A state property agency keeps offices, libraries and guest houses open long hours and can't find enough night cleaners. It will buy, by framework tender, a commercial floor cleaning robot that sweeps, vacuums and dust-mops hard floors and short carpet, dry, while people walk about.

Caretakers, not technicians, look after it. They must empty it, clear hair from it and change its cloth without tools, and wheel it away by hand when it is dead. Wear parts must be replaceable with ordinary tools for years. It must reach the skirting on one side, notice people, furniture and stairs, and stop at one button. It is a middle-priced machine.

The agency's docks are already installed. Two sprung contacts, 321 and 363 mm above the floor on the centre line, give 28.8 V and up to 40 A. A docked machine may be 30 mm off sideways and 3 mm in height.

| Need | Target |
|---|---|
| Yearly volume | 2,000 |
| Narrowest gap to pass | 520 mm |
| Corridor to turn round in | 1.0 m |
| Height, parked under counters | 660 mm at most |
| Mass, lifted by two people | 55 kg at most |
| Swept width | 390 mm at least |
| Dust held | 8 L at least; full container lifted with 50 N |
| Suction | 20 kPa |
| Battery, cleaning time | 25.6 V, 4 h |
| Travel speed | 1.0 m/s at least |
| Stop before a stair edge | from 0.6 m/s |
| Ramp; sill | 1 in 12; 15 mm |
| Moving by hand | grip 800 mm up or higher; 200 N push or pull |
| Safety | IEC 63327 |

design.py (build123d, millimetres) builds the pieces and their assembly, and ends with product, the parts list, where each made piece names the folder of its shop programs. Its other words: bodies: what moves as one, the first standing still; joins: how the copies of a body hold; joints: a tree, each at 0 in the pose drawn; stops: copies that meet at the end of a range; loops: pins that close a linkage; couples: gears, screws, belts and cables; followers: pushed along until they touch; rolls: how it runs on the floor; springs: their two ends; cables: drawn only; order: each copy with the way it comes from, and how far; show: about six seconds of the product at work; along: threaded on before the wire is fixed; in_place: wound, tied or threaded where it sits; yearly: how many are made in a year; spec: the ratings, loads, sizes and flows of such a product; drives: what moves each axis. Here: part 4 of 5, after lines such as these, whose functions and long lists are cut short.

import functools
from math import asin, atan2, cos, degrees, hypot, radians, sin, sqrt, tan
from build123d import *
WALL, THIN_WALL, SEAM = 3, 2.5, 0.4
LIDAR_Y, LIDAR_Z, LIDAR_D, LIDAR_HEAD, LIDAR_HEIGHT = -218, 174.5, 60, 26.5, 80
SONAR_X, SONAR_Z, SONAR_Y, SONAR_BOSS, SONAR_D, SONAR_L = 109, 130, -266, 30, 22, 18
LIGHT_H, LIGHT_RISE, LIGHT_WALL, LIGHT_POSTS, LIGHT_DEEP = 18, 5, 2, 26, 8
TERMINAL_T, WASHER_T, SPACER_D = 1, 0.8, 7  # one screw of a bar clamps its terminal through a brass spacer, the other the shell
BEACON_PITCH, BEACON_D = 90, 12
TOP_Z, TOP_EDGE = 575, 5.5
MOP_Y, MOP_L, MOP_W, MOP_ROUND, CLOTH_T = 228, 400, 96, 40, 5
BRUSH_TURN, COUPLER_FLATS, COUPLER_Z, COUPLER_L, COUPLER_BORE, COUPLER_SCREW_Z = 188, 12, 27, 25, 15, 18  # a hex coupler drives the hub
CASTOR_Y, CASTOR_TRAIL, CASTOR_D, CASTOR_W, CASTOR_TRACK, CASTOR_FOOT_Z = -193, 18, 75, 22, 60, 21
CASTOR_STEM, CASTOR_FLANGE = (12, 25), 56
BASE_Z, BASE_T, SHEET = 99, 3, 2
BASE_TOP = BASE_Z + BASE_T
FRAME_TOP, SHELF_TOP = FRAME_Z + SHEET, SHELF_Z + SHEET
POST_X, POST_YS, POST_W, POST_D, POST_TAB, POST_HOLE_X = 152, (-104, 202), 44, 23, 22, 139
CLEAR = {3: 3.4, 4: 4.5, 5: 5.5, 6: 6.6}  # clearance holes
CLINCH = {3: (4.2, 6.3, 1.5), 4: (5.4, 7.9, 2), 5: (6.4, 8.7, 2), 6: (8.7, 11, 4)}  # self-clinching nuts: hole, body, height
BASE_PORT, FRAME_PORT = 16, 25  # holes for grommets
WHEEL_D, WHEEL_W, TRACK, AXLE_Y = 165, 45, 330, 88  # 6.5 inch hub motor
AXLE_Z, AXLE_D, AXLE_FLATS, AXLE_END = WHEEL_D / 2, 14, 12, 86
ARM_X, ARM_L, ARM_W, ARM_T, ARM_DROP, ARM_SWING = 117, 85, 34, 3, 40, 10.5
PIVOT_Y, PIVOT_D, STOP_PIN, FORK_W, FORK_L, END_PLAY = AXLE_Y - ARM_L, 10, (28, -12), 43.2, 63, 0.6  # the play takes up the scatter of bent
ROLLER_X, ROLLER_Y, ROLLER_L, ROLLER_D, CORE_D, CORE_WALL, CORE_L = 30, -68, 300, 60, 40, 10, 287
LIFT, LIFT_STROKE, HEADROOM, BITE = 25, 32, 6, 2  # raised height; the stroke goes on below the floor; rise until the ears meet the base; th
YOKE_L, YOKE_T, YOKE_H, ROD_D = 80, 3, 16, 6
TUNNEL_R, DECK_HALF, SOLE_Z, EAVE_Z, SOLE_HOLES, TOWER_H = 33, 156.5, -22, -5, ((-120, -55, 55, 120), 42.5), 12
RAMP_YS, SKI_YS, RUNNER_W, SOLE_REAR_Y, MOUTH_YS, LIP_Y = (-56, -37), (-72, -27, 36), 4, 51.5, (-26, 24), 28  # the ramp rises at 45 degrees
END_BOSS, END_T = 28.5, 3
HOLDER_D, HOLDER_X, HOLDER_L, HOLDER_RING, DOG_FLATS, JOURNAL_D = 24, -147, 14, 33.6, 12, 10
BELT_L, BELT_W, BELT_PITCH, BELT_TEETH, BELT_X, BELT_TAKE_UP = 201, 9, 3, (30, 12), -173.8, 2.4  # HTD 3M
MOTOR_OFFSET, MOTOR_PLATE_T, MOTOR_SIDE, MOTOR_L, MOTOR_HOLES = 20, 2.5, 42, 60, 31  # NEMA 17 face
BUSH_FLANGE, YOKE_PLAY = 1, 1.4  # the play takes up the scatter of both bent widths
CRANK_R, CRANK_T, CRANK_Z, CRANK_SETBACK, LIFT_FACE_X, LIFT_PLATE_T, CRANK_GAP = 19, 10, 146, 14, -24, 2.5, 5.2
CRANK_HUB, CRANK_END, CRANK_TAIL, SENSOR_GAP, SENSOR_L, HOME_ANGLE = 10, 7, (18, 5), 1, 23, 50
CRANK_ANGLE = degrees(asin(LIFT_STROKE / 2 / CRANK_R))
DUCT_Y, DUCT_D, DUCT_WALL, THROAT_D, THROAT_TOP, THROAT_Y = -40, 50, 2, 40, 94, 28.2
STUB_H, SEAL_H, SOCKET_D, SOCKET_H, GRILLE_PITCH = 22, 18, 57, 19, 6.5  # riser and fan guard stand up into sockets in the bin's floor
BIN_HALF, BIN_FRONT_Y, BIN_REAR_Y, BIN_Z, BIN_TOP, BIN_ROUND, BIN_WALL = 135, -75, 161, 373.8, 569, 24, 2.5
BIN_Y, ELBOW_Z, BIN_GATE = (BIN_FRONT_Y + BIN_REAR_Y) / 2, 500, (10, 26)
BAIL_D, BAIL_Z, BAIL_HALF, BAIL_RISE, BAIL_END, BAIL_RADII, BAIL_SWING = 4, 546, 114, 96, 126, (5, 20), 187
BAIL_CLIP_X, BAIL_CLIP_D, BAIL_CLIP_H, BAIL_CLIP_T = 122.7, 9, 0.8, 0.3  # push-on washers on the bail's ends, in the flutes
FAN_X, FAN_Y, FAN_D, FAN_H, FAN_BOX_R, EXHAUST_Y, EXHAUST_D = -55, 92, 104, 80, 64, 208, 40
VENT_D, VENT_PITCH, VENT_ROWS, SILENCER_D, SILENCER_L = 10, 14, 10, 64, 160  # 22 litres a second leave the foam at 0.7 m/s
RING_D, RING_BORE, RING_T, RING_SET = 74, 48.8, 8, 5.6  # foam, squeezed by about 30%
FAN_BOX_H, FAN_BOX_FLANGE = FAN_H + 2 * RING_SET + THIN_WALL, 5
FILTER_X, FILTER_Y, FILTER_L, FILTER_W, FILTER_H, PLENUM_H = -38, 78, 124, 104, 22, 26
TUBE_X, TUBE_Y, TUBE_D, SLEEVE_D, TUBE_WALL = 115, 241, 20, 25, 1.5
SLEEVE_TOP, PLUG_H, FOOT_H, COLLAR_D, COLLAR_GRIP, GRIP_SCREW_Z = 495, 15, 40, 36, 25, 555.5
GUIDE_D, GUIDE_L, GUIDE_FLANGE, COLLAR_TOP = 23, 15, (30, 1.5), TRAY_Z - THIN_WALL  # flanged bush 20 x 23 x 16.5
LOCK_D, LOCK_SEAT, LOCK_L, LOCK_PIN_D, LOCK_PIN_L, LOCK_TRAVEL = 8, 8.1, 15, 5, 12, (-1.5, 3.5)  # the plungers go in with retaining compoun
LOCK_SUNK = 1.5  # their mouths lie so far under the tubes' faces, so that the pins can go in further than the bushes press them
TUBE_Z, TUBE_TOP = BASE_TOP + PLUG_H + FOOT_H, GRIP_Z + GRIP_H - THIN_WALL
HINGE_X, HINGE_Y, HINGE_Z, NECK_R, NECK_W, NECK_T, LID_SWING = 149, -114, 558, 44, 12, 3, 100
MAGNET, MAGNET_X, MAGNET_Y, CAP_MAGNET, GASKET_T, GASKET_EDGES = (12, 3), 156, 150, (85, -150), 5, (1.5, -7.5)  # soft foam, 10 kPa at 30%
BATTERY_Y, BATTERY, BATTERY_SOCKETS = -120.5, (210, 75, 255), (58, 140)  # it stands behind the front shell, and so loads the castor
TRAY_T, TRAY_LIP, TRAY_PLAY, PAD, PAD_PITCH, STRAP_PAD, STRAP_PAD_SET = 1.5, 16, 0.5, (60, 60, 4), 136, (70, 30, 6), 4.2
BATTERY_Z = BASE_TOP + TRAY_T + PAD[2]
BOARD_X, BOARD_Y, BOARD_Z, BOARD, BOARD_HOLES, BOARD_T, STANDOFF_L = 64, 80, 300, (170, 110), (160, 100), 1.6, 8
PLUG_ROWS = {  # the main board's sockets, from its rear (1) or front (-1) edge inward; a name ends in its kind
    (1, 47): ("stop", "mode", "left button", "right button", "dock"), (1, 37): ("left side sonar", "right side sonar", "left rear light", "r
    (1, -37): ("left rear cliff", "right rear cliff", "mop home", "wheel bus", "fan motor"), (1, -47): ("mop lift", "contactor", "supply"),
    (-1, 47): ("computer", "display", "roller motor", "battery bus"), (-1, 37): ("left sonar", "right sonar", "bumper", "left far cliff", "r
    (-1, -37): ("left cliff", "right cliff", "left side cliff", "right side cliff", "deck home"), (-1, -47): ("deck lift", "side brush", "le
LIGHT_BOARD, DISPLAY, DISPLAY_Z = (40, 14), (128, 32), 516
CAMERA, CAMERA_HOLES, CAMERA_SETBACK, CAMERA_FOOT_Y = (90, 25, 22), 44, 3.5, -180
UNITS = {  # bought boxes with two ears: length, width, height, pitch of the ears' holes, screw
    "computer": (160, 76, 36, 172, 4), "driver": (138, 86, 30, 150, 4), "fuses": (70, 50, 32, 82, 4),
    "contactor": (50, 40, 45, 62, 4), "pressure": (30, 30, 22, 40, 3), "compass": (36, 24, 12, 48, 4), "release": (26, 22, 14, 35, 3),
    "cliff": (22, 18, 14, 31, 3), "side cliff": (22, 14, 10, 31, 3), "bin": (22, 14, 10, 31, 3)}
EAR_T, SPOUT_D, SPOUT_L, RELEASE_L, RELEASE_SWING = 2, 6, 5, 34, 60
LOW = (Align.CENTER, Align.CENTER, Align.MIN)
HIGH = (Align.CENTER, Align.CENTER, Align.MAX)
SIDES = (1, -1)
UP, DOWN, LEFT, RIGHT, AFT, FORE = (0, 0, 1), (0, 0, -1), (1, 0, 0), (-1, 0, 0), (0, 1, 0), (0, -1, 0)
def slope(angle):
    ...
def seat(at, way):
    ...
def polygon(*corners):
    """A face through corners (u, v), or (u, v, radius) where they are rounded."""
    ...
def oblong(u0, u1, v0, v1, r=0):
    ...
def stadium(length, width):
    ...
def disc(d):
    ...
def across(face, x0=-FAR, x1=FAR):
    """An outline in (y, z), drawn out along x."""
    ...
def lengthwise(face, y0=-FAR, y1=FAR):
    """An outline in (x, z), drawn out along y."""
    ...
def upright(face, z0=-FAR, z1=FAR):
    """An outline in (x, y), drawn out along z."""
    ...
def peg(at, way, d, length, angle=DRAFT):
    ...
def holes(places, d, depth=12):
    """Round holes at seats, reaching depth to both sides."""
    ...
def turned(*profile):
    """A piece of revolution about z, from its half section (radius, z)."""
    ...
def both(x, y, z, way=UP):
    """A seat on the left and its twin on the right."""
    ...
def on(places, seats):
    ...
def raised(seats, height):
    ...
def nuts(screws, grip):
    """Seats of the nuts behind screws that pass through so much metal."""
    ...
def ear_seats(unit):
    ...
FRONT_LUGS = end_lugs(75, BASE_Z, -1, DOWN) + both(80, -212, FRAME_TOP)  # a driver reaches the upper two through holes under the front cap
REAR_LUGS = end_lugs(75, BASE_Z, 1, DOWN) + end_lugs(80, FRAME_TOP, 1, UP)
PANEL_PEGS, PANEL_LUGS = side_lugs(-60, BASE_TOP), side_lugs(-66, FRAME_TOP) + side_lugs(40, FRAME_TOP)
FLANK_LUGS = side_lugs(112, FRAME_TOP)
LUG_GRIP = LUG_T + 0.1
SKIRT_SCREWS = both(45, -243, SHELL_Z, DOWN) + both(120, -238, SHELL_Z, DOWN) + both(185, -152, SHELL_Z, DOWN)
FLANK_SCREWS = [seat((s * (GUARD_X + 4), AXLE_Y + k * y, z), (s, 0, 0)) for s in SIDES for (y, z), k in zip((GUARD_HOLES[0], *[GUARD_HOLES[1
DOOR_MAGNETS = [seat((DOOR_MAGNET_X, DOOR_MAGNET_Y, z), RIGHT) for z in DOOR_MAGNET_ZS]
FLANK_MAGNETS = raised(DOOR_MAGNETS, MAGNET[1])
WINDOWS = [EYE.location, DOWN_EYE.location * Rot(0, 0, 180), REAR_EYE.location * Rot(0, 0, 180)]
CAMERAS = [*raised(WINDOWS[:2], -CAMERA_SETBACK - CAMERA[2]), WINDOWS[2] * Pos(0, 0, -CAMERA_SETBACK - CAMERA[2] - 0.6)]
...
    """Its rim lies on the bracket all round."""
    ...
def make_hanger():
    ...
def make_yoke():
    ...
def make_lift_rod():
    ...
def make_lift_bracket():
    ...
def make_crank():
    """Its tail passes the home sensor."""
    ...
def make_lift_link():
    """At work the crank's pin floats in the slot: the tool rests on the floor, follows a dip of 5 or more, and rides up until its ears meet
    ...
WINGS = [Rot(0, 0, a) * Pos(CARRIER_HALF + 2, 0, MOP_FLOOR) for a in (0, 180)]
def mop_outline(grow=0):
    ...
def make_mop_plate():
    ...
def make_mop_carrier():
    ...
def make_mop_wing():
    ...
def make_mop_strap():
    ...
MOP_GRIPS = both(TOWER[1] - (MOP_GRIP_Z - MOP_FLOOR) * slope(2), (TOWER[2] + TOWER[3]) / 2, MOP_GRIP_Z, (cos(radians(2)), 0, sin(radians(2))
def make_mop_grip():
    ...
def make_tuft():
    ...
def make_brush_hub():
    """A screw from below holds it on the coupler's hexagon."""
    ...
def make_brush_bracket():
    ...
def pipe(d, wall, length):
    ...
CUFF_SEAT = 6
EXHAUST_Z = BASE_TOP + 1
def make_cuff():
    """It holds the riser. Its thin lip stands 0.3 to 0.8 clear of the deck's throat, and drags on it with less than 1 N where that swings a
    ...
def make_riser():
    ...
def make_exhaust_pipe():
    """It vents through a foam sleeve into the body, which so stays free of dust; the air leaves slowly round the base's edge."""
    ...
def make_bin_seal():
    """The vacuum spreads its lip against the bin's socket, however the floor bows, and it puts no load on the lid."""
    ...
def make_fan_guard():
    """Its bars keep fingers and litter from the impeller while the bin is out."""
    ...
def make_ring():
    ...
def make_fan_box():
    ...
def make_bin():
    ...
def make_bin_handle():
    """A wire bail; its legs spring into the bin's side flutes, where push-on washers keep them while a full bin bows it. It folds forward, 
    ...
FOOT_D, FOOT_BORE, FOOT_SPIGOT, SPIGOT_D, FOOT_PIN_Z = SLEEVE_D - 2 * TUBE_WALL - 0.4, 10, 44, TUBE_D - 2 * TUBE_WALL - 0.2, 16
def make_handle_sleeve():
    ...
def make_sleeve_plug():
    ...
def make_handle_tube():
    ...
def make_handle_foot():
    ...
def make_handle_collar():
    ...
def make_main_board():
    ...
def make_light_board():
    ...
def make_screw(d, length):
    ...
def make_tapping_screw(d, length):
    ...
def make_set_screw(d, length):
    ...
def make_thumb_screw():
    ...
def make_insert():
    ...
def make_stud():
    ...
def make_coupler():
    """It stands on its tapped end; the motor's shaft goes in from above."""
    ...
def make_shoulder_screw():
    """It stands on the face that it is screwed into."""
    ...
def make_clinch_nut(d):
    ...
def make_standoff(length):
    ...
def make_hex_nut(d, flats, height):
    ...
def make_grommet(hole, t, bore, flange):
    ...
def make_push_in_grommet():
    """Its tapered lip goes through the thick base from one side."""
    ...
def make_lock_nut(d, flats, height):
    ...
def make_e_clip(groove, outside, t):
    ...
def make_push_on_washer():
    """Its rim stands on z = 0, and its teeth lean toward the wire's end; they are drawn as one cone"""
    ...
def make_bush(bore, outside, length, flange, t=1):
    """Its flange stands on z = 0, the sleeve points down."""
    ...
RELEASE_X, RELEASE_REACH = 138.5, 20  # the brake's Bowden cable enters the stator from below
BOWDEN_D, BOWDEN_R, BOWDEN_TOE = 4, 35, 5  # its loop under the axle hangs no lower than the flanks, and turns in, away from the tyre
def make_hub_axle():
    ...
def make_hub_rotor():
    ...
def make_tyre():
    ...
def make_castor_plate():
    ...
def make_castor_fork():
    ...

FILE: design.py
def make_castor_wheel():
    w, r = CASTOR_W / 2, CASTOR_D / 2
    return turned((4.03, -w - 1.3), (9, -w - 1.3), (9, -w), (r, -w, w - 0.5), (r, w, w - 0.5), (9, w), (9, w + 1.3), (4.03, w + 1.3))


def make_roller_motor():
    with BuildPart() as motor:
        extrude(oblong(-MOTOR_SIDE / 2, MOTOR_SIDE / 2, -MOTOR_SIDE / 2, MOTOR_SIDE / 2, 4), -MOTOR_L)
        Cylinder(11, 2, align=LOW)
        with Locations((0, MOTOR_SIDE / 2, 10 - MOTOR_L)):
            Box(16, 10, 8)  # socket
        holes([Pos()], 5.1, 20)
        holes([Pos(a * MOTOR_HOLES / 2, b * MOTOR_HOLES / 2) for a in SIDES for b in SIDES], 3, 6)
    return motor.part


def make_shaft(d, back, out, flat=0):
    """A motor's shaft; a flat lies toward +y."""
    with BuildPart() as shaft:
        add(turned((0, -back), (d / 2, -back), (d / 2, out - 0.4), (d / 2 - 0.4, out), (0, out)))
        if flat:
            add(upright(oblong(-d, d, flat - d / 2, d), out - 12), mode=Mode.SUBTRACT)
    return shaft.part


def pulley_radius(teeth):
    return teeth * BELT_PITCH / 6.2832 - 0.38


def make_pulley(teeth, bore, hub, flange, screw):
    r, face, hub_l = pulley_radius(teeth), 10.3, PULLEY_HUB
    with BuildPart() as pulley:
        add(turned((bore / 2, 0), (hub / 2, 0), (hub / 2, hub_l), (flange / 2, hub_l), (flange / 2, hub_l + 1.2), (r, hub_l + 1.2), (r, hub_l + 1.2 + face),
                   (flange / 2, hub_l + 1.2 + face), (flange / 2, hub_l + 2.4 + face), (bore / 2, hub_l + 2.4 + face)))
        with BuildSketch(Plane.XY.offset(hub_l + 1.2)):
            with PolarLocations(r - 0.3, teeth):
                Circle(0.95)
        extrude(amount=face, mode=Mode.SUBTRACT)
        add(peg((0, 0, hub_l / 2), LEFT, screw, hub, 0), mode=Mode.SUBTRACT)
    return pulley.part


def make_belt():
    big, small = map(pulley_radius, BELT_TEETH)
    lean = asin((big - small) / BELT_SPAN)
    with BuildPart() as belt:
        with BuildSketch():
            add(belt_outline(big + 1.2, small + 1.2, BELT_SPAN))
            add(belt_outline(big, small, BELT_SPAN), mode=Mode.SUBTRACT)
            with Locations(*[(big * sin(lean) + k * BELT_PITCH * cos(lean), s * (big * cos(lean) - k * BELT_PITCH * sin(lean) - 0.2)) for k in range(3, 21) for s in SIDES]):
                Circle(0.9)
        extrude(amount=BELT_W / 2, both=True)
    return belt.part


@functools.cache
def make_worm_motor():
    with BuildPart() as motor:
        extrude(oblong(-40, 18, -20, 20, 3), -33)
        Cylinder(6.5, 1, align=LOW)
        add(peg((-40, 0, -16.5), RIGHT, 31.5, 52, 0))
        add(peg((-92, 0, -16.5), RIGHT, 28, 12, 0))  # encoder
        holes([Pos()], 8.1, 40)
        holes(WORM_HOLES, 4, 6)
    return motor.part


@functools.cache
def make_limit_switch():
    with BuildPart() as switch:
        extrude(oblong(-SENSOR_L, 0, -4, 4, 0.5), 7.4)
        holes([Pos(-15, 0)], 3.2)
    return switch.part


def make_brush_motor():
    with BuildPart() as motor:
        with Locations((0, -BRUSH_OFFSET, 0)):
            Cylinder(18.5, 22, align=HIGH)
            Cylinder(17.25, 52.8, align=HIGH)
            Cylinder(5, 55.3, align=HIGH)
            with Locations((-11, 0, -52.8), (11, 0, -52.8)):
                Box(0.5, 3, 6, align=HIGH)  # terminals
        Cylinder(6, 6, align=LOW)
        holes([Pos()], 6.06, 6)
        holes(BRUSH_MOTOR_HOLES, 3, 4)
    return motor.part


def make_fan():
    """Air enters at the top and leaves under the cowl, round the motor."""
    r, eye = FAN_D / 2, DUCT_D / 2
    with BuildPart() as fan:
        add(turned((18, 4), (eye, 4), (eye, 0), (r, 0, 6), (r, -40), (40, -40), (40, -FAN_H), (eye, -FAN_H), (eye, -FAN_H - 4), (0, -FAN_H - 4), (0, -60), (4.1, -60), (4.1, -26), (r - 2, -26), (r - 2, -3, 4), (18, -3)))
        with BuildSketch(Plane.XY.offset(-25)):
            with PolarLocations(r - 6, 8):
                SlotOverall(26, 7, rotation=90)
        extrude(amount=-20, mode=Mode.SUBTRACT)
    return fan.part


def make_impeller():
    with BuildPart() as impeller:
        add(turned((0, -59.9), (4, -59.9), (4, -22), (42, -22), (42, -20.5), (7, -20.5), (3, -10), (0, -10)))
        with BuildSketch(Plane.XY.offset(-21)):
            with PolarLocations(28, 9):
                Rectangle(27, 1, rotation=35)
        extrude(amount=16)
    return impeller.part


def make_filter():
    with BuildPart() as pleats:
        extrude(oblong(-FILTER_L / 2, FILTER_L / 2, -FILTER_W / 2, FILTER_W / 2, 4), FILTER_H)
        extrude(oblong(-FILTER_L / 2 + 5, FILTER_L / 2 - 5, -FILTER_W / 2 + 5, FILTER_W / 2 - 5, 2), 3, mode=Mode.SUBTRACT)
        with Locations((0, 0, FILTER_H)):
            with GridLocations(7, 0, 16, 1):
                Box(4, FILTER_W - 12, 32, mode=Mode.SUBTRACT)
    return pleats.part


ELBOW_R, ELBOW_OUT = 30, 55


def make_bend():
    rise = ELBOW_Z - BEND_Z
    with BuildPart() as bend:
        with BuildLine(Plane.YZ):
            FilletPolyline((0, 0), (0, rise), (ELBOW_OUT, rise), radius=ELBOW_R)
        with BuildSketch():
            Circle(DUCT_D / 2)
            Circle(DUCT_D / 2 - DUCT_WALL, mode=Mode.SUBTRACT)
        sweep()
    return bend.part


def make_bag():
    """Its origin is the middle of the collar, which faces forward; its pleats, which unfold to fill the bin, are left out"""
    body = lambda g: across(oblong(g, 132 - g, -70 + g, 34 - g, 10 - g), -ROLLER_X - 106 + g, -ROLLER_X + 106 - g)
    with BuildPart() as bag:
        add(body(0))
        add(body(1), mode=Mode.SUBTRACT)
        add(lengthwise(oblong(-38, 38, -34, 27, 5), -2, 0.5))
        holes([seat((0, 0, 0), FORE)], DUCT_D - 0.6, 4)
    return bag.part


def make_cloth():
    with BuildPart() as cloth:
        extrude(mop_outline(), CLOTH_T)
        fillet(cloth.edges().group_by(Axis.Z)[0], 2)
    return cloth.part


def make_battery():
    (w, d, h), (x, z) = BATTERY, BATTERY_SOCKETS
    with BuildPart() as battery:
        extrude(oblong(-w / 2, w / 2, -d / 2, d / 2, 6), h)
        with Locations((x, -d / 2, z), (-x, -d / 2, z)):
            Box(36, 12, 16)  # keyed sockets: discharge on the left; charge, CAN and the on-off input on the right
    return battery.part


@functools.cache
def make_unit(unit):
    length, width, height, pitch, d = UNITS[unit]
    with BuildPart() as box:
        extrude(oblong(-length / 2, length / 2, -width / 2, width / 2, 2), height)
        extrude(oblong(-pitch / 2 - d - 1, pitch / 2 + d + 1, -6, 6, 2), EAR_T)
        holes(ear_seats(unit), CLEAR[d], 3)
        if length > 100:  # fins
            with Locations((0, 0, height)):
                with GridLocations(8, 0, int(length / 8) - 2, 1):
                    Box(4.5, width + 2, 12, mode=Mode.SUBTRACT)
        if unit in ("cliff", "side cliff", "bin"):  # it passes through the plate, with the lead or the optics
            add(peg((0, 0, 0), DOWN, SPOUT_D, SPOUT_L, 0))
        if unit == "cliff":  # its window looks out at 45 degrees
            add(across(polygon((width / 2, height), (width / 2 - 9, height), (width / 2, height - 9)), -length / 2, length / 2), mode=Mode.SUBTRACT)
        if unit == "release":
            holes([Pos(0, 0, height)], 8.1, 8)
    return box.part


def make_release_lever():
    """It stands on the face of its case, and points aft."""
    with BuildPart() as lever:
        extrude(Plane.XY.offset(0.3) * Rot(0, 0, -90) * belt_outline(8, 5, RELEASE_L), 5)
        add(peg((0, 0, 1), DOWN, 8, 8.9, 0))
    return lever.part


def make_lidar():
    with BuildPart() as lidar:
        add(upright(disc(LIDAR_D), LIDAR_HEAD, LIDAR_HEIGHT))
        with Locations((0, LIDAR_D / 2, LIDAR_HEIGHT - 14)):
            Box(16, 10, 12)  # socket
        holes([Pos(0, -LIDAR_Y, -LIDAR_Z - SHEET) * p for p in LIDAR_SCREWS], 3, 6)
    return lidar.part

def make_lidar_head():
    return turned((0, 0), (LIDAR_D / 2 - 1.5, 0, 2), (LIDAR_D / 2 - 0.5, LIDAR_HEAD), (0, LIDAR_HEAD))


@functools.cache
def make_camera():
    """It stands on its back, and looks along z."""
    with BuildPart() as camera:
        extrude(stadium(*CAMERA[:2]), CAMERA[2])
        for x, d in ((-17, 9), (-2, 6), (12, 3.5)):
            holes([Pos(x, 0, CAMERA[2])], d, 1.5)
        holes(both(CAMERA_HOLES / 2, 0, 0), 3, 6)
    return camera.part


def make_sonar():
    r = SONAR_D / 2
    return turned((0, -0.5), (r - 2.5, -0.5), (r - 2.5, 0), (r, 0), (r, -9), (r - 2, -9), (r - 2, -SONAR_L), (0, -SONAR_L))


def make_beacon():
    return turned((0, 0.3), (BEACON_D / 2, 0.3), (BEACON_D / 2, -12), (0, -12))


def make_display():
    with BuildPart() as display:
        Box(*DISPLAY, BOARD_T, align=LOW)
        with Locations((0, 0, BOARD_T)):
            with GridLocations(27, 0, 4, 1):
                Box(26.6, 26.6, 2, align=LOW)
        holes([Pos(a * (DISPLAY[0] / 2 - 4), b * 12) for a in SIDES for b in SIDES], 3.2)
    return display.part


def make_speaker():
    return turned((23, 0), (25, 0), (25, 2.5), (14, 8), (14, 16), (0, 16), (0, 6), (9, 6))


@functools.cache
def make_ring_terminal():
    with BuildPart() as terminal:
        extrude(belt_outline(4.75, 2.8, 9), TERMINAL_T)
        add(peg((8.3, 0, 3.4), LEFT, 6.7, 13.5, 0))
        holes([Pos()], 4.3)
    return terminal.part


def make_stop_body():
    with BuildPart() as body:
        add(turned((0, -28), (7.9, -28), (7.9, -10), (8, -10), (8, 0.5), (11, 0.5), (11, 3), (5.1, 3), (5.1, -6), (0, -6)))
        with Locations((0, 0, -28)):
            with GridLocations(7, 7, 2, 2):
                Box(2.8, 0.5, 6, align=HIGH)
    return body.part


def make_stop_head():
    return turned((0, -3), (5, -3), (5, 6), (11, 6), (14.5, 8.5), (14.5, 12, 1.5), (0, 13))


@functools.cache
def make_button():
    with BuildPart() as button:
        add(turned((0, -30), (8.5, -30), (8.5, -16), (9.5, -16), (9.5, 0), (11, 0), (11, 1.8), (10, 2.8), (7.4, 2.8), (7.4, 2.2), (7.2, 2.2), (7.2, 3.4), (0, 3.4)))
        with Locations((0, 0, -30)):
            with GridLocations(4.75, 0, 3, 1):
                Box(0.5, 2.8, 7, align=HIGH)
    return button.part


def make_mode_switch():
    with BuildPart() as switch:
        add(turned((0, -14.5), (13, -14.5), (13, 0), (5, 0), (5, 8), (3.05, 8), (3.05, -4.1), (0, -4.1)))
        add(peg((10.5, 0, 0), UP, 2.8, 1.8, 0))
        with Locations((0, 0, -14.5)):
            with PolarLocations(10.75, 12):
                Box(0.5, 2, 6, align=HIGH)
    return switch.part


@functools.cache
def make_lock_case():
    """Its mouth lies on z = 0; the spring inside is not drawn."""
    r, bore = LOCK_D / 2, LOCK_PIN_D / 2 + 0.03
    return turned((bore, 0), (r, 0), (r, 0.5 - LOCK_L), (r - 0.5, -LOCK_L), (0, -LOCK_L), (0, -11), (bore, -11))


@functools.cache
def make_lock_pin():
    r, tip = LOCK_PIN_D / 2, SLEEVE_D / 2 - TUBE_WALL - TUBE_D / 2 + LOCK_SUNK
    return turned((0, tip - LOCK_PIN_L), (r, tip - LOCK_PIN_L), (r, tip, r - 0.01), (0, tip))


# ======== Seats of the standard parts

ROLLER = DECK * seat((0, 0, 0), LEFT)
COVER = DRIVE_FACE * Pos(0, 0, MOTOR_PLATE_T)
COVER_SCREWS = on([DECK], raised(COVER_POSTS, COVER_POST_L + COVER_WALL))
THUMB_SCREWS = on([DECK], raised(END_INSERTS, END_T))
PULLEY_SCREWS = [DECK * pulley * seat((x, 0, PULLEY_HUB / 2), LEFT) for pulley, x in zip(PULLEYS, (9, 5.5))]
CRANK_SCREWS = on(LIFTS, [CRANK * seat((0, 9, CRANK_T / 2), AFT)])
KNOB_SCREW = KNOB * seat((0, 15, KNOB_SCREW_Z), AFT)
HUB_SCREW = HUB_WASHER * Pos(0, 0, WASHER_T)
LINK_BUSHES = on(LIFTS, nuts([LINK * Pos(LINK_L, 0)], 0))
NECK_BUSHES = both(HINGE_X, HINGE_Y, HINGE_Z, LEFT)
BOARD_SCREWS, DISPLAY_SCREWS = raised(BOARD_POSTS, STANDOFF_L + BOARD_T), raised(DISPLAY_POSTS, 6 + BOARD_T)
PILLAR_FEET, PILLAR_HEADS = nuts(PILLAR_SEATS, SHEET), raised(PILLAR_SEATS, PILLAR_L + THIN_WALL)
SLEEVE_SCREWS = both(TUBE_X, TUBE_Y, BASE_Z, DOWN)
LUG_SCREWS = {name: raised(seats, LUG_GRIP) for name, seats in (("front", FRONT_LUGS), ("rear", REAR_LUGS), ("panel", PANEL_LUGS), ("flank", FLANK_LUGS))}
PIN_CLIPS = raised(PIVOT_PINS, -FORK_W - END_PLAY - 1.02)
CONTACT_WASHERS = raised(CONTACT_SCREWS[1::2], -WASHER_T)
POST_NUTS = nuts(POST_SCREWS, BASE_T + SHEET) + nuts(FRAME_SCREWS + SIDE_PLATE_SCREWS + STRAP_SCREWS, 2 * SHEET)
RELEASE = UNIT_SEATS["release"][0] * Pos(0, 0, UNITS["release"][2])
WELLS = ("Left wheel housing-1", "Right wheel housing-1")


def near(seats, place, reach):
    return [s for s in seats if hypot(s.position.X - place.position.X, s.position.Y - place.position.Y) < reach]


NUTS = {  # the self-clinching nuts of each sheet, by thread
    "Base-1": BASE_NUTS, "Top frame-1": {4: FRAME_NUTS}, "Shelf-1": SHELF_NUTS,
    "Board plate-1": {4: nuts(UNIT_SCREWS["driver"], EAR_T + SHEET) + nuts(PLATE_SCREWS, 2 * SHEET)}, "Down camera bracket-1": {4: nuts(CAMERA_FOOT_SCREWS, 3 * SHEET)},
    **{well: {5: nuts(ROOF_SCREWS[2 * n:2 * n + 2], 2 * SHEET)} for n, well in enumerate(WELLS)},
    **{f"Post-{n}": {5: near(POST_NUTS, post, POST_W)} for n, post in enumerate(POSTS, 1)},
    **{f"Wheel guard-{n + 1}": {4: nuts(FLANK_SCREWS[3 * n:3 * n + 3], 4 + SHEET)} for n in (0, 1)},
    **{f"Fork-{n + 1}": {6: nuts(FORK_SCREWS[2 * n:2 * n + 2], SHEET + BASE_T + ARM_T)} for n in (0, 1)},
    **{f"Lift bracket-{n}": {3: on([lift], nuts(LIMIT_SCREWS, 7.4 + LIFT_PLATE_T)), 5: on([lift], nuts(LIFT_FEET, BASE_T + LIFT_PLATE_T))} for n, lift in enumerate(LIFTS, 1)},
    **{f"Hinge bracket-{n + 1}": {4: nuts(HINGE_SCREWS[2 * n:2 * n + 2], THIN_WALL + SHEET)} for n in (0, 1)}}
STANDOFFS = {"Board plate-1": BOARD_POSTS, "Camera bracket-1": DISPLAY_POSTS, "Motor bracket-1": on([DECK], COVER_POSTS)}
SEATS = {
    "Screw M3x6": CAMERA_SCREWS + LIDAR_SCREWS + BOARD_SCREWS + DISPLAY_SCREWS + COVER_SCREWS + on([DECK], MOTOR_SCREWS + HOLDER_SCREWS) + on([BRUSH], BRUSH_SCREWS) + UNIT_SCREWS["bin"],
    "Screw M3x8": [s for unit in LOW_UNITS for s in UNIT_SCREWS[unit]],
    "Screw M3x12": on(LIFTS, LIMIT_SCREWS),
    "Screw M4x8": [s for seats in LUG_SCREWS.values() for s in seats] + [s for unit in ("computer", "compass", "driver", "fuses", "contactor") for s in UNIT_SCREWS[unit]]
    + SKIRT_SCREWS + FLANK_SCREWS + GUARD_SCREWS + CAMERA_FOOT_SCREWS + CONTACT_SCREWS + HINGE_SCREWS + PLATE_SCREWS + on([FAN_BOX], FAN_BOX_SCREWS) + on(LIFTS, WORM_SCREWS),
    "Screw M4x10": [HUB_SCREW],
    "Screw M5x8": POST_SCREWS + FRAME_SCREWS + SHELF_SCREWS + SIDE_PLATE_SCREWS + ROOF_SCREWS + WELL_SCREWS + STRAP_SCREWS + TRAY_SCREWS + on(LIFTS, LIFT_FEET),
    "Screw M5x10": HANGER_SCREWS + on([BRUSH], BRUSH_FEET) + PILLAR_FEET + PILLAR_HEADS,
    "Screw M6x12": FORK_SCREWS + SLEEVE_SCREWS,
    "Tapping screw": TIE_SCREWS + PANEL_SCREWS + on([DECK], DRIVE_SCREWS + SOLE_SCREWS) + on([MOP], MOP_SCREWS),
    "Long tapping screw": SEAT_SCREWS + MOP_SEAT_SCREWS + LID_SCREWS,
    "Grip screw": GRIP_SCREWS, "Light screw": LIGHT_SCREWS, "Shoulder screw": on(LIFTS, [CRANK_PIN]) + HINGE_PINS, "Thumb screw": THUMB_SCREWS, "Insert": on([DECK], END_INSERTS), "Stud": BASE_STUDS,
    "Set screw M3": PULLEY_SCREWS[1:], "Set screw M4": CRANK_SCREWS, "Short set screw": [PULLEY_SCREWS[0], COUPLER_SCREW], "Knob screw": [KNOB_SCREW], "Roller tuft": on([ROLLER], TUFTS),
    **{f"Clinch nut M{d}": [s for sheet in NUTS.values() for s in sheet.get(d, [])] for d in CLINCH},
    "Board standoff": STANDOFFS["Board plate-1"], "Display standoff": STANDOFFS["Camera bracket-1"], "Cover standoff": STANDOFFS["Motor bracket-1"],
    "Small bush": YOKE_BUSHES + LINK_BUSHES + NECK_BUSHES, "Pivot bush": PIVOT_BUSHES, "Magnet": LID_MAGNETS + CAP_MAGNETS + BAND_MAGNETS + DOOR_MAGNETS + FLANK_MAGNETS,
    "Small grommet": BASE_PORTS, "Large grommet": FRAME_PORTS, "Washer": CONTACT_WASHERS + [HUB_WASHER],
    "Hinge nut": nuts(HINGE_PINS, SHEET), "Foot pin": both(TUBE_X, TUBE_Y - 9.5, TUBE_Z + FOOT_PIN_Z, AFT), "Rod clip": on(HANGER_RODS + TOOL_RODS, ROD_CLIPS), "Pin clip": PIN_CLIPS,
    "Bail clip": both(BAIL_CLIP_X, BIN_Y, BAIL_Z, LEFT)}


# ======== Assembly

if __name__ == "__main__":
    assembly = Compound(children=[
        Location() * make_front_shell(),  # Front shell-1
        Location() * make_side_panel_left(),  # Left side panel-1
        Location() * make_side_panel_right(),  # Right side panel-1
        Location() * make_flank_left(),  # Left flank-1
        Location() * make_flank_right(),  # Right flank-1
        Location() * make_roller_door(),  # Roller door-1
        Location() * make_rear_shell(),  # Rear shell-1
        Location() * make_rear_band(),  # Rear band-1
        Location() * make_rear_strip(),  # Rear strip-1
        Location() * make_skirt(),  # Skirt-1
        Location() * make_bumper(),  # Bumper-1
        *[p * make_window() for p in WINDOWS],  # Camera window
        *[p * make_front_lens() for p in LIGHTS[:2]],  # Front lens
        *[p * make_rear_lens() for p in LIGHTS[2:]],  # Rear lens
        CONTACT_FLOOR.location * make_contact_plate(),  # Contact plate-1
        *[p * make_contact_bezel() for p in CONTACTS],  # Contact bezel
        *[p * make_contact_bar() for p in CONTACTS],  # Contact bar
        Location() * make_top_band(),  # Top band-1
        Location() * make_front_cap(),  # Front cap-1
        Location() * make_lid(),  # Lid-1
        Location() * make_control_panel(),  # Control panel-1
        Pos(0, 0, TOP_Z - THIN_WALL) * make_lid_gasket(),  # Lid gasket-1
        Pos(HINGE_X, HINGE_Y, HINGE_Z) * make_gooseneck_left(),  # Left hinge arm-1
        Pos(-HINGE_X, HINGE_Y, HINGE_Z) * make_gooseneck_right(),  # Right hinge arm-1
        *[p * make_hinge_bracket() for p in HINGE_BRACKETS],  # Hinge bracket
        KNOB * Pos(0, 0, 1) * make_knob(),  # Knob-1
        Location() * make_grip(),  # Grip-1
        *[p * make_handle_sleeve() for p in raised(TUBES, BASE_TOP)],  # Handle sleeve
        *[p * make_sleeve_plug() for p in raised(TUBES, BASE_TOP)],  # Sleeve plug
        *[p * make_handle_tube() for p in raised(TUBES, TUBE_Z)],  # Handle tube
        *[p * make_handle_foot() for p in raised(TUBES, TUBE_Z)],  # Handle foot
        *[p * make_handle_collar() for p in raised(TUBES, SLEEVE_TOP - COLLAR_GRIP)],  # Handle collar
        *[p * make_bush(TUBE_D, GUIDE_D, GUIDE_L + GUIDE_FLANGE[1], *GUIDE_FLANGE) for p in raised(TUBES, COLLAR_TOP)],  # Guide bush
        *[p * make_lock_case() for p in LOCKS],  # Lock case
        *[p * make_lock_pin() for p in LOCKS],  # Lock pin
        Location() * make_base(),  # Base-1
        *[p * make_post() for p in POSTS],  # Post
        *[p * make_side_plate() for p in SIDE_PLATES],  # Side plate
        Location() * make_wheel_housing_left(),  # Left wheel housing-1
        Location() * make_wheel_housing_right(),  # Right wheel housing-1
        Location() * make_shelf(),  # Shelf-1
        Location() * make_top_frame(),  # Top frame-1
        Location() * make_board_plate(),  # Board plate-1
        Location() * make_camera_bracket(),  # Camera bracket-1
        Location() * make_down_camera_bracket(),  # Down camera bracket-1
        Location() * make_tie_plate(),  # Tie plate-1
        *[p * make_pillar() for p in PILLAR_SEATS],  # Pillar
        *[p * make_wheel_guard() for p in GUARDS],  # Wheel guard
        BATTERY_SEAT * make_battery_tray(),  # Battery tray-1
        Location() * make_battery_strap(),  # Battery strap-1
        *[p * make_strap_pad() for p in STRAP_PADS],  # Strap pad
        *[BATTERY_SEAT * Pos(s * PAD_PITCH / 2, 0, TRAY_T) * make_battery_pad() for s in SIDES],  # Battery pad
        *[p * make_fork() for p in PIVOTS],  # Fork
        *[p * make_swing_arm() for p in PIVOTS],  # Swing arm
        *[p * make_pivot_pin() for p in PIVOT_PINS],  # Pivot pin
        *[p * make_axle_sleeve() for p in both(ARM_X, AXLE_Y, AXLE_Z, LEFT)],  # Axle sleeve
        *[p * make_spring() for p in SPRINGS],  # Spring
        *[p * make_spring_seat() for p in SPRING_SEATS + MOP_SEATS],  # Spring seat
        MOP_SEATS[0] * make_mop_spring(),  # Mop spring-1
        *[p * make_hub_axle() for p in WHEELS],  # Hub stator
        *[p * make_hub_rotor() for p in WHEELS],  # Hub rotor
        *[p * make_tyre() for p in WHEELS],  # Tyre
        *[p * make_hex_nut(AXLE_D, 21, 12.8) for p in both(ARM_X - ARM_W / 2, AXLE_Y, AXLE_Z, RIGHT)],  # Axle nut
        CASTOR * make_castor_plate(),  # Castor plate-1
        CASTOR * make_castor_fork(),  # Castor fork-1
        CASTOR * Pos(0, 0, BASE_T) * pipe(24, 5.5, 2.5),  # Castor washer-1
        CASTOR * Pos(0, 0, BASE_T + 2.5) * make_lock_nut(12, 18, 10.8),  # Castor nut-1
        *[p * make_castor_wheel() for p in CASTOR_WHEELS],  # Castor wheel
        DECK * make_deck_housing(),  # Deck housing-1
        DECK * make_soleplate(),  # Soleplate-1
        DECK * Pos(0, 0, SOLE_Z) * make_comb(),  # Comb-1
        DECK * Pos(0, LIP_Y, SOLE_Z - THIN_WALL) * make_lip(),  # Deck lip-1
        DECK * END_PLATE * make_end_plate(),  # End plate-1
        DECK * HOLDER * make_roller_shaft(),  # Roller shaft-1
        ROLLER * make_roller_core(),  # Roller core-1
        DECK * HOLDER * Pos(0, 0, HOLDER_X + CORE_L / 2) * make_roller_cap(),  # Roller cap-1
        ROLLER * Pos(0, 0, CORE_L / 2) * make_idler_cap(),  # Idler cap-1
        *[p * make_roller_tuft() for p in SEATS["Roller tuft"]],  # Roller tuft

        DECK * HOLDER * make_bearing_holder(),  # Bearing holder-1
        *[DECK * p * pipe(19, 2.95, 5) for p in BEARINGS],  # Bearing outer ring
        *[DECK * p * pipe(12.9, 1.45, 5) for p in BEARINGS],  # Bearing inner ring
        DECK * make_motor_bracket(),  # Motor bracket-1
        DECK * ROLLER_MOTOR * make_roller_motor(),  # Roller motor-1
        DECK * ROLLER_MOTOR * make_shaft(5, 20, 23),  # Roller motor shaft-1
        DECK * PULLEYS[0] * make_pulley(BELT_TEETH[0], JOURNAL_D, 20, 32, 4),  # Roller pulley-1
        DECK * PULLEYS[1] * make_pulley(BELT_TEETH[1], 5, 14, 15, 3),  # Motor pulley-1
        DECK * BELT_FRAME * make_belt(),  # Belt-1
        DECK * COVER * make_belt_cover(),  # Belt cover-1
        Location() * make_hanger(),  # Hanger-1
        *[p * make_yoke() for p in YOKES],  # Yoke
        *[p * make_lift_rod() for p in HANGER_RODS + TOOL_RODS],  # Lift rod
        *[p * make_lift_bracket() for p in LIFTS],  # Lift bracket
        *[p * WORM * make_worm_motor() for p in LIFTS],  # Lift motor
        *[p * CRANK * Pos(0, 0, -CRANK_GAP) * make_shaft(8, 33, 15, 7) for p in LIFTS],  # Lift motor shaft
        *[p * CRANK * make_crank() for p in LIFTS],  # Crank
        *[p * LINK * make_lift_link() for p in LIFTS],  # Lift link
        *[p * LIMIT * make_limit_switch() for p in LIFTS],  # Limit sensor
        MOP * make_mop_plate(),  # Mop plate-1
        MOP * make_mop_carrier(),  # Mop carrier-1
        *[MOP * p * make_mop_wing() for p in WINGS],  # Mop wing
        *[MOP * p * make_mop_grip() for p in MOP_GRIPS],  # Mop grip
        MOP * make_cloth(),  # Mop cloth-1
        *[MOP * p * make_mop_strap() for p in WINGS],  # Mop strap
        BRUSH * make_brush_bracket(),  # Brush bracket-1
        BRUSH * BRUSH_MOTOR * make_brush_motor(),  # Brush motor-1
        BRUSH_HEAD * BRUSH_FACE * Rot(0, 180, 0) * make_shaft(6, 6, 21, 5.5),  # Brush motor shaft-1
        BRUSH_HEAD * Pos(0, 0, COUPLER_Z) * make_coupler(),  # Brush coupler-1
        BRUSH_HEAD * make_brush_hub(),  # Brush hub-1
        *[BRUSH_HEAD * p * make_tuft() for p in BRUSH_TURNS],  # Bristle tuft
        DUCT * Pos(0, 0, BASE_TOP) * make_cuff(),  # Cuff-1
        DUCT * Pos(0, 0, BASE_TOP + CUFF_SEAT) * make_riser(),  # Riser-1
        EXHAUST * Pos(0, 0, EXHAUST_Z) * make_exhaust_pipe(),  # Exhaust pipe-1
        EXHAUST * Pos(0, 0, BASE_TOP) * pipe(SILENCER_D, (SILENCER_D - EXHAUST_D) / 2 + 0.3, SILENCER_L),  # Silencer-1
        FAN_BOX * make_fan_box(),  # Fan box-1
        FAN_BOX * Pos(0, 0, -RING_SET) * make_fan(),  # Fan-1
        FAN_BOX * Pos(0, 0, -RING_SET) * make_impeller(),  # Impeller-1
        *[FAN_BOX * Pos(0, 0, z) * make_ring() for z in (-RING_T, THIN_WALL - FAN_BOX_H)],  # Fan ring
        FAN * Pos(0, 0, SHELF_TOP) * make_fan_guard(),  # Fan guard-1
        *[p * Pos(0, 0, SHELF_TOP + STUB_H - SEAL_H) * make_bin_seal() for p in (DUCT, FAN)],  # Bin seal
        Location() * make_bin(),  # Bin-1
        BAIL * make_bin_handle(),  # Bin handle-1
        DUCT * Pos(0, 0, BEND_Z) * make_bend(),  # Inlet bend-1
        DUCT * Pos(0, ELBOW_OUT - 10, ELBOW_Z) * make_bag(),  # Dust bag-1
        FILTER * Pos(0, 0, BIN_Z + BIN_WALL + PLENUM_H) * make_filter(),  # Filter-1
        Pos(0, BATTERY_Y, BATTERY_Z) * make_battery(),  # Battery-1
        BOARD_SEAT * make_main_board(),  # Main board-1
        *[p * make_light_board() for p in raised(LIGHTS, -LIGHT_DEEP - BOARD_T)],  # Light board
        *[p * make_unit("computer") for p in UNIT_SEATS["computer"]],  # Computer
        *[p * make_unit("compass") for p in UNIT_SEATS["compass"]],  # Compass
        *[p * make_unit("driver") for p in UNIT_SEATS["driver"]],  # Wheel driver
        *[p * make_unit("fuses") for p in UNIT_SEATS["fuses"]],  # Fuse box
        *[p * make_unit("contactor") for p in UNIT_SEATS["contactor"]],  # Contactor
        *[p * make_unit("pressure") for p in UNIT_SEATS["pressure"]],  # Bumper sensor
        *[p * make_unit("cliff") for p in UNIT_SEATS["cliff"] + SLOT_CLIFFS],  # Cliff sensor
        *[p * make_unit("side cliff") for p in UNIT_SEATS["side cliff"]],  # Side cliff sensor
        *[p * make_unit("bin") for p in UNIT_SEATS["bin"]],  # Bin sensor
        *[p * make_unit("release") for p in UNIT_SEATS["release"]],  # Brake release
        RELEASE * make_release_lever(),  # Release lever-1
        Pos(0, LIDAR_Y, LIDAR_Z) * make_lidar(),  # Lidar-1
        Pos(0, LIDAR_Y, LIDAR_Z) * make_lidar_head(),  # Lidar window-1
        *[p * make_camera() for p in CAMERAS],  # Camera
        *[p * make_sonar() for p in FRONT_SONARS],  # Front sonar
        *[p * make_sonar() for p in SIDE_SONARS],  # Side sonar
        *[p * make_beacon() for p in BEACONS],  # Dock receiver
        seat((0, CAMERA_BACK_Y + SHEET - 6, DISPLAY_Z), FORE) * make_display(),  # Display-1
        SPEAKER * make_speaker(),  # Speaker-1
        *[p * make_ring_terminal() for p in raised(CONTACT_SCREWS[::2], -TERMINAL_T)],  # Ring terminal
        *[p * pipe(SPACER_D, 1.35, WALL) for p in raised(CONTACT_SCREWS[::2], -TERMINAL_T - WALL)],  # Contact spacer
        KNOB * Pos(0, 0, -THIN_WALL) * make_mode_switch(),  # Mode switch-1
        KNOB * Pos(0, 0, -THIN_WALL) * make_shaft(6, 4, 16),  # Mode switch shaft-1
        KNOB * make_hex_nut(10, 14, 2),  # Mode switch nut-1
        STOP * make_stop_body(),  # Stop switch-1
        STOP * make_stop_head(),  # Stop button-1
        STOP * pipe(46, 14.9, 0.5),  # Stop ring-1
        STOP * Pos(0, 0, -THIN_WALL - 3) * make_hex_nut(16, 19, 3),  # Stop nut-1
        *[p * make_button() for p in BUTTONS],  # Push button
        *[p * make_hex_nut(19, 22, 3) for p in raised(BUTTONS, -THIN_WALL - 3)],  # Button nut
        *[p * make_screw(3, 6) for p in SEATS["Screw M3x6"]],  # Screw M3x6
        *[p * make_screw(3, 8) for p in SEATS["Screw M3x8"]],  # Screw M3x8
        *[p * make_screw(3, 12) for p in SEATS["Screw M3x12"]],  # Screw M3x12
        *[p * make_screw(4, 8) for p in SEATS["Screw M4x8"]],  # Screw M4x8
        *[p * make_screw(4, 10) for p in SEATS["Screw M4x10"]],  # Screw M4x10
        *[p * make_screw(5, 8) for p in SEATS["Screw M5x8"]],  # Screw M5x8
        *[p * make_screw(5, 10) for p in SEATS["Screw M5x10"]],  # Screw M5x10
        *[p * make_screw(6, 12) for p in SEATS["Screw M6x12"]],  # Screw M6x12
        *[p * make_tapping_screw(3.5, 9.5) for p in SEATS["Tapping screw"]],  # Tapping screw
        *[p * make_tapping_screw(3.5, 13) for p in SEATS["Long tapping screw"]],  # Long tapping screw
        *[p * make_tapping_screw(3.5, 16) for p in SEATS["Grip screw"]],  # Grip screw
        *[p * make_tapping_screw(2.2, 6.5) for p in SEATS["Light screw"]],  # Light screw
        *[p * make_shoulder_screw() for p in SEATS["Shoulder screw"]],  # Shoulder screw
        *[p * make_set_screw(3, 3) for p in SEATS["Set screw M3"]],  # Set screw M3
        *[p * make_set_screw(4, 6) for p in SEATS["Set screw M4"]],  # Set screw M4
        *[p * make_set_screw(4, 4) for p in SEATS["Short set screw"]],  # Short set screw
        *[p * make_thumb_screw() for p in SEATS["Thumb screw"]],  # Thumb screw
        *[p * make_insert() for p in SEATS["Insert"]],  # Insert
        *[p * make_stud() for p in SEATS["Stud"]],  # Stud
        *[p * make_set_screw(4, 12) for p in SEATS["Knob screw"]],  # Knob screw
        *[p * make_clinch_nut(3) for p in SEATS["Clinch nut M3"]],  # Clinch nut M3
        *[p * make_clinch_nut(4) for p in SEATS["Clinch nut M4"]],  # Clinch nut M4
        *[p * make_clinch_nut(5) for p in SEATS["Clinch nut M5"]],  # Clinch nut M5
        *[p * make_clinch_nut(6) for p in SEATS["Clinch nut M6"]],  # Clinch nut M6
        *[p * make_standoff(STANDOFF_L) for p in SEATS["Board standoff"]],  # Board standoff
        *[p * make_standoff(6) for p in SEATS["Display standoff"]],  # Display standoff
        *[p * make_standoff(COVER_POST_L) for p in SEATS["Cover standoff"]],  # Cover standoff
        *[p * make_bush(ROD_D, 8, 4, 12, BUSH_FLANGE) for p in SEATS["Small bush"]],  # Small bush
        *[p * make_bush(PIVOT_D, 12, 7, 18) for p in SEATS["Pivot bush"]],  # Pivot bush
        *[p * peg((0, 0, 0), UP, *MAGNET, 0) for p in SEATS["Magnet"]],  # Magnet
        *[p * peg((0, 0, 0), UP, 3, 19, 0) for p in SEATS["Foot pin"]],  # Foot pin
        *[p * make_push_in_grommet() for p in SEATS["Small grommet"]],  # Small grommet
        *[p * make_grommet(FRAME_PORT, SHEET, 19, 31) for p in SEATS["Large grommet"]],  # Large grommet
        *[p * pipe(9, 2.35, WASHER_T) for p in SEATS["Washer"]],  # Washer
        *[p * make_lock_nut(5, 8, 4.7) for p in SEATS["Hinge nut"]],  # Hinge nut
        *[p * make_e_clip(5, 11, 0.7) for p in SEATS["Rod clip"]],  # Rod clip
        *[p * make_e_clip(8, 16, 1) for p in SEATS["Pin clip"]],  # Pin clip
        *[p * make_push_on_washer() for p in SEATS["Bail clip"]],  # Bail clip
    ])


# ======== Product


def xyz(thing):
    return [round(c, 3) for c in (thing.position if isinstance(thing, Location) else thing)]


def each(name, *numbers):
    return [f"{name}-{n}" for n in numbers]


def one(*names):
    return [f"{name}-1" for name in names]


def key(place):
    return tuple(round(c + 0.003, 1) for c in place.position)


NAMES = {key(p): f"{name}-{n}" for name, places in SEATS.items() for n, p in enumerate(places, 1)}


def at(seats):
    """The standard parts at these seats."""
    return [NAMES[key(p)] for p in seats]


def made(material, finish, *names, **more):
    return {name: {"folder": name.lower().replace(" ", "_"), "material": material, "finish": finish, **more} for name in names}


def bought(what, finish, material, grams, threads=(), **more):
    return {"bought": what, "finish": finish, "material": material, "grams": grams, "threads": list(threads), **more}


def thread(d, seats, z0, z1, pitch=None, male=False):
    pitch = pitch or {3: 0.5, 4: 0.7, 5: 0.8, 6: 1}[d]
    return [{"male": male, "d": d, "pitch": pitch, "from": xyz(p * Pos(0, 0, z0)), "to": xyz(p * Pos(0, 0, z1))} for p in seats]


def joined(how, piece, *others):
    return [[other, piece, how] for other in others]


def hinge(name, on_, moves, place, axis=LEFT, **more):
    return {"name": name, "type": "hinge", "on": on_, "moves": moves, "at": xyz(place), "axis": xyz(axis), **more}


def slide(name, place, axis, travel, **more):
    return {"name": name, "type": "slide", "on": "frame", "moves": name, "at": xyz(place), "axis": xyz(axis), "range": [0, travel], **more}


def put(names, way=None, travel=40):
    step = {"put": [names] if isinstance(names, str) else list(names)}
    return {**step, "from": xyz(way), "travel": travel} if way else step


def driven(seats, travel=25, way=lambda plane: plane.z_dir):
    """Steps that bring in standard parts, each along its own axis."""
    steps = {}
    for p in seats:
        steps.setdefault(tuple(xyz(way(Plane(p)))), []).append(NAMES[key(p)])
    return [put(names, along, travel) for along, names in steps.items()]


def clipped(seats):
    return driven(seats, 15, lambda plane: -plane.x_dir)


def group(name, steps, way=None, travel=40):
    """Built on the bench, then brought in whole."""
    return [{"group": name, "steps": steps}, put("@" + name, way, travel)]


def sheet_nuts(sheet):
    return [s for seats in NUTS.get(sheet, {}).values() for s in seats] + STANDOFFS.get(sheet, []) + (BASE_STUDS if sheet == "Base-1" else [])


def clinched(sheet):
    return [put(sheet), *driven(sheet_nuts(sheet), 8)]


def outward(n):
    return (SIDES[n - 1], 0, 0)


def inward(n):
    return (-SIDES[n - 1], 0, 0)


def rod(n):
    """Steps for one of the eight lift rods."""
    return [put(f"Lift rod-{n}", LEFT, 135), *clipped(SEATS["Rod clip"][2 * n - 2:2 * n])]


def rod_parts(*numbers):
    return [name for n in numbers for name in [f"Lift rod-{n}", *each("Rod clip", 2 * n - 1, 2 * n)]]


def lift_steps(n):
    lift, way = [LIFTS[n - 1]], outward(n)
    return group(f"lift {n}", [
        *clinched(f"Lift bracket-{n}"), put([f"Lift motor-{n}", f"Lift motor shaft-{n}"], inward(n)), *driven(on(lift, WORM_SCREWS)),
        put(f"Crank-{n}", way), *driven([CRANK_SCREWS[n - 1]]), put(f"Limit sensor-{n}", way), *driven(on(lift, LIMIT_SCREWS)),
        *group(f"link {n}", [put(f"Lift link-{n}"), *driven([LINK_BUSHES[n - 1]], 8)], way), *driven(on(lift, [CRANK_PIN]))], UP, 60) + driven(on(lift, LIFT_FEET))


def wheel_steps(n):
    pair = slice(2 * n - 2, 2 * n)
    return [*group(f"wheel {n}", [
        put(f"Swing arm-{n}"), *driven(PIVOT_BUSHES[pair], 10), put(f"Spring seat-{n}", UP), *driven([SEAT_SCREWS[n - 1]]), put(f"Axle sleeve-{n}", UP),
        put([f"Hub stator-{n}", f"Hub rotor-{n}", f"Tyre-{n}"], outward(n), 60), put(f"Axle nut-{n}", inward(n)), put(f"Spring-{n}", UP),
        *group(f"fork {n}", [*clinched(f"Fork-{n}"), put(f"Spring seat-{n + 2}", DOWN), *driven([SEAT_SCREWS[n + 1]])], UP),
        put(each("Pivot pin", 2 * n - 1, 2 * n), inward(n), 55), *clipped(PIN_CLIPS[pair])], DOWN, 150), *driven(FORK_SCREWS[pair])]


def light_steps(lens, n):
    way = Plane(LIGHTS[n - 1]).z_dir
    return [put(lens, way, 20), put(f"Light board-{n}", -way, 20), *driven(LIGHT_SCREWS[2 * n - 2:2 * n], 12)]


def side_steps(n, side):
    return [*group(f"flank {n}", [put(f"{side} flank-1"), put(f"Side sonar-{n}", inward(n)), *driven(FLANK_MAGNETS[:4 - 2 * n], 10, lambda plane: -plane.z_dir)], outward(n), 60),
            *driven(FLANK_SCREWS[3 * n - 3:3 * n] + [LUG_SCREWS["flank"][n - 1]]), {"put": [f"{side} side panel-1"], "path": [[0, 0, 8], xyz(Vector(outward(n)) * 60)]}]


def cable(d, *corners, finish="black rubber", moves="frame", bend=6):
    """A lead laid through corners and rounded at each, by up to bend diameters; its first end may ride on a moving body."""
    points = [Vector(c) for c in corners]
    legs = [b - a for a, b in zip(points, points[1:])]
    room = [leg.length * (0.95 if n in (0, len(legs) - 1) else 0.48) for n, leg in enumerate(legs)]
    through = [(points[0], legs[0])]
    for n, corner in enumerate(points[1:-1]):
        cut = min(bend * d * slope(legs[n].get_angle(legs[n + 1]) / 2) + 1, room[n], room[n + 1])
        through += [(corner - legs[n].normalized() * cut, legs[n]), (corner + legs[n + 1].normalized() * cut, legs[n + 1])]
    through.append((points[-1], legs[-1]))
    return {"d": d, "finish": finish, "through": [[moves if n < 2 else "frame", xyz(p), xyz(way.normalized())] for n, (p, way) in enumerate(through)]}


def to_board(d, plug, *corners, **more):
    """From its last corner the lead goes to the end of its socket's row, along that, and in."""
    *_, u, v = PLUGS[plug]
    (side, _), row = next(item for item in PLUG_ROWS.items() if plug in item[1])
    x, end = BOARD_X + 34 + 5.5 * row.index(plug), BOARD_Y + side * (BOARD[0] / 2 + 6 + 6 * (abs(v) < 40) + 12 * (v > 0))
    y, z = BOARD_Y + u, BOARD_Z + v
    level = Vector(corners[-1]).Z
    return cable(d, *corners, *([(x, end, level)] if level < z - 15 else []), (x, end, z), (x, y, z), (BOARD_SEAT.position.X + BOARD_T + 6, y, z), **more)


def spot(place, *offset):
    return (place * Pos(*offset)).position


def bowden(side, *way, **more):
    """A brake's cable loops down, aft and up again; its casing takes no bend under eight diameters."""
    outlet = Pos(side * RELEASE_X, AXLE_Y, AXLE_Z - RELEASE_REACH) * Rot(0, 0, side * BOWDEN_TOE)
    loop = [spot(outlet * Pos(0, BOWDEN_R) * Rot(a, 0, 0), 0, -BOWDEN_R, -BOWDEN_R * slope(45 / 2)) for a in (0, 45, 90)]
    return cable(BOWDEN_D, outlet.position, *loop, *way, bend=BOWDEN_R / BOWDEN_D, **more)


def past_battery(side, z):
    """Aft between the battery and a front post; from the right, on behind the battery."""
    return [(side * 117, -146, z), (side * 117, -72, z + 18), *([(80, -72, z + 18)] if side < 0 else [])]


def from_top(x, y, z):
    """Down through the top frame's rear port."""
    return [(x, y, 465), (x, y, z)]


def from_fuses(y, z, x):
    """Out of the fuse box's side, and aft outside the post."""
    return [(FUSE_FACE, y, z), (x, y, z), (x, -75, z)]


FUSE_FACE, CONTACTOR_FACE, DRIVER_FOOT = spot(UNIT_SEATS["fuses"][0], 0, -UNITS["fuses"][1] / 2).X, spot(UNIT_SEATS["contactor"][0], UNITS["contactor"][0] / 2, 0).X, BOARD_Z - UNITS["driver"][1] / 2
SOCKET_X, SOCKET_Y, SOCKET_Z = BATTERY_SOCKETS[0], BATTERY_Y - BATTERY[1] / 2 - 6, BATTERY_Z + BATTERY_SOCKETS[1]
MOTOR_PLUG = DECK * ROLLER_MOTOR * Pos(0, MOTOR_SIDE / 2 + 5, 10 - MOTOR_L)
STEEL, WHITE, BLACK, DARK = "galvanised steel DX51D", "#f2f3f6 plastic", "#1b1c1e plastic", "#2e2f32 plastic"
HUB = "hub servo motor 6.5 inch, 24 V 250 W, 5 N m, with encoder, solid tyre, and spring-applied brake with cable release"
CASTOR_UNIT = "twin-wheel swivel castor 75 mm, stem M12 x 25, 60 kg"
ROLLER_DRIVE = "brushless motor 42 mm with driver, 24 V 60 W, 3000 rpm, 0.19 N m"
LIFT_DRIVE = "worm-geared DC motor with encoder and 8 mm shaft, 24 V, 10 rpm, 3.5 N m"
BRUSH_DRIVE = "gear motor 37 mm, 24 V, 200 rpm, 0.25 N m"
FAN_DRIVE = "brushless suction motor with fan and driver, 24 V 350 W, 20 kPa"
LIDAR_UNIT = "laser scanner 270 degrees, 25 m, 24 V 3 W"
MODE_SWITCH = "rotary selector switch with 4 detents, M10 bush, 0.3 A"
STOP_SWITCH = "emergency stop 16 mm, low head, twist release, 2 NC, 5 A"
LOCK_UNIT = "spring plunger with a domed 5 mm pin, smooth body 8 x 15, 6 N"
RELEASE_UNIT = "brake release lever for two Bowden cables, latching past centre"
MOP_UNIT = "microfibre dust mop pad 400 x 96, with two straps and a hook-and-loop back"
SONAR = "ultrasonic range sensor 22 mm, 3.3 V"
LOWERED = -2 * CRANK_ANGLE
ON_FLOOR = degrees(asin((LIFT_STROKE / 2 - LIFT) / CRANK_R)) - CRANK_ANGLE  # the cranks' angle at which bristles and cloth touch down
YOKE_BODIES = ("lower deck yoke", "upper deck yoke", "lower mop yoke", "upper mop yoke")
HERE, ROLLER_TUFTS = [Pos()], at(SEATS["Roller tuft"])

product = {
    "name": "Commercial floor cleaning robot",
    "yearly": 2000,
    "pieces": {
        **made("ABS", WHITE, "Front shell", "Left side panel", "Right side panel", "Rear strip", "Mop grip"),
        **made("ABS V0", WHITE, "Rear shell", "Contact plate", "Contact bezel"),  # flame-retardant: they carry and surround the charging bars
        **made("ABS", DARK, "Left flank", "Right flank", "Roller door", "Rear band", "Skirt", "Front cap", "Lid", "Control panel", "Mop plate", "Mop carrier", "Mop wing", "Belt cover",
               "Roller cap", "Idler cap", "Fan box", "Fan guard"),
        **made("ABS", "#0c0c0e plastic", "Top band", "Grip"),
        **made("PC", "#fafafa plastic", "Front lens", "Rear lens"),
        **made("acrylic", "#0c0c0e plastic", "Camera window"),
        **made("PA6-GF30", BLACK, "Deck housing"),
        **made("PP", "#7c8086 plastic", "Bin"),
        **made("PA6", BLACK, "Spring seat", "Soleplate"),
        **made("TPU", DARK, "Brush hub"),
        **made("rubber EPDM", "black rubber", "Bumper", "Cuff", "Deck lip", "Battery pad", "Bin seal"),
        **made("foam", "black rubber", "Lid gasket", "Fan ring", "Strap pad"),
        **made("acetal (POM)", BLACK, "Comb", "End plate"),
        **made("PVC", "#7c8086 plastic", "Riser", "Exhaust pipe", "Roller core"),
        **made(STEEL, "zinc steel", "Base", "Post", "Side plate", "Shelf", "Top frame", "Board plate", "Camera bracket", "Down camera bracket", "Tie plate", "Wheel guard", "Battery strap",
               "Battery tray", "Left wheel housing", "Right wheel housing", "Motor bracket", "Lift bracket", "Lift link", "Left hinge arm", "Right hinge arm", "Hinge bracket"),
        **made("mild steel S235", "black paint", "Fork", "Swing arm", "Hanger", "Yoke", "Brush bracket"),
        **made("stainless steel 304", "stainless steel", "Bin handle", flexible=True),
        **made("stainless steel 303", "stainless steel", "Pivot pin", "Lift rod", "Roller shaft", "Axle sleeve", "Pillar"),
        **made("aluminium 6061-T6", "aluminium", "Knob", "Bearing holder", "Crank", "Sleeve plug", "Handle sleeve", "Handle tube", "Handle foot", "Handle collar"),
        **made("brass C360", "nickel", "Contact bar"),
        **made("spring steel", "blackened steel", "Spring", "Mop spring"),
        **made("FR4", "green plastic", "Main board", "Light board"),
        "Hub stator": bought(HUB, "steel", "steel", 1650, thread(AXLE_D, HERE, AXLE_END - TRACK / 2, ARM_X - (ARM_W + TRACK) / 2 + 3, 1.5, True)),
        "Hub rotor": bought(HUB, "black paint", "aluminium", 1150),
        "Tyre": bought(HUB, "black rubber", "rubber", 300),
        "Castor plate": bought(CASTOR_UNIT, "black paint", "steel", 190, thread(CASTOR_STEM[0], HERE, 0, CASTOR_STEM[1], 1.75, True)),
        "Castor fork": bought(CASTOR_UNIT, "black paint", "steel", 260),
        "Castor wheel": bought(CASTOR_UNIT, BLACK, "PA6", 90),
        "Roller motor": bought(ROLLER_DRIVE, "black paint", "steel", 480, thread(3, [Pos(a * MOTOR_HOLES / 2, b * MOTOR_HOLES / 2) for a in SIDES for b in SIDES], 0, -6)),
        "Roller motor shaft": bought(ROLLER_DRIVE, "steel", "steel", 7),
        "Roller pulley": bought("timing pulley HTD 3M, 30 teeth, 9 mm belt, bore 10", "aluminium", "aluminium", 22, thread(4, [seat((0, 0, PULLEY_HUB / 2), LEFT)], 5, 10)),
        "Motor pulley": bought("timing pulley HTD 3M, 12 teeth, 9 mm belt, bore 5", "aluminium", "aluminium", 5, thread(3, [seat((0, 0, PULLEY_HUB / 2), LEFT)], 2.5, 7)),
        "Belt": bought("timing belt round-tooth 3 mm, 9 wide, endless, 201 long, 67 teeth", "black rubber", "rubber", 4, flexible=True),

        "Roller tuft": bought("nylon bristle tuft with its staple, for a 5 mm hole, 10 high", "#3a3b3f plastic", "PA6", 0.25, flexible=True),
        "Bristle tuft": bought("nylon bristle bundle, 65 long", DARK, "PA6", 1.2, flexible=True),  # loose filaments, drawn as one solid
        "Mop cloth": bought(MOP_UNIT, "white fabric", "fabric", 45),
        "Mop strap": bought(MOP_UNIT, "white fabric", "fabric", 4),
        "Lift motor": bought(LIFT_DRIVE, "zinc steel", "steel", 390, thread(4, WORM_HOLES, 0, -6)),
        "Lift motor shaft": bought(LIFT_DRIVE, "steel", "steel", 19),
        "Limit sensor": bought("inductive proximity sensor, flat 8 x 23, front sensing, 2 mm on all metals, 5 to 24 V, NPN", BLACK, "PBT", 4),
        "Brush motor": bought(BRUSH_DRIVE, "zinc steel", "steel", 153, thread(3, BRUSH_MOTOR_HOLES, 0, -4)),
        "Brush motor shaft": bought(BRUSH_DRIVE, "steel", "steel", 5),
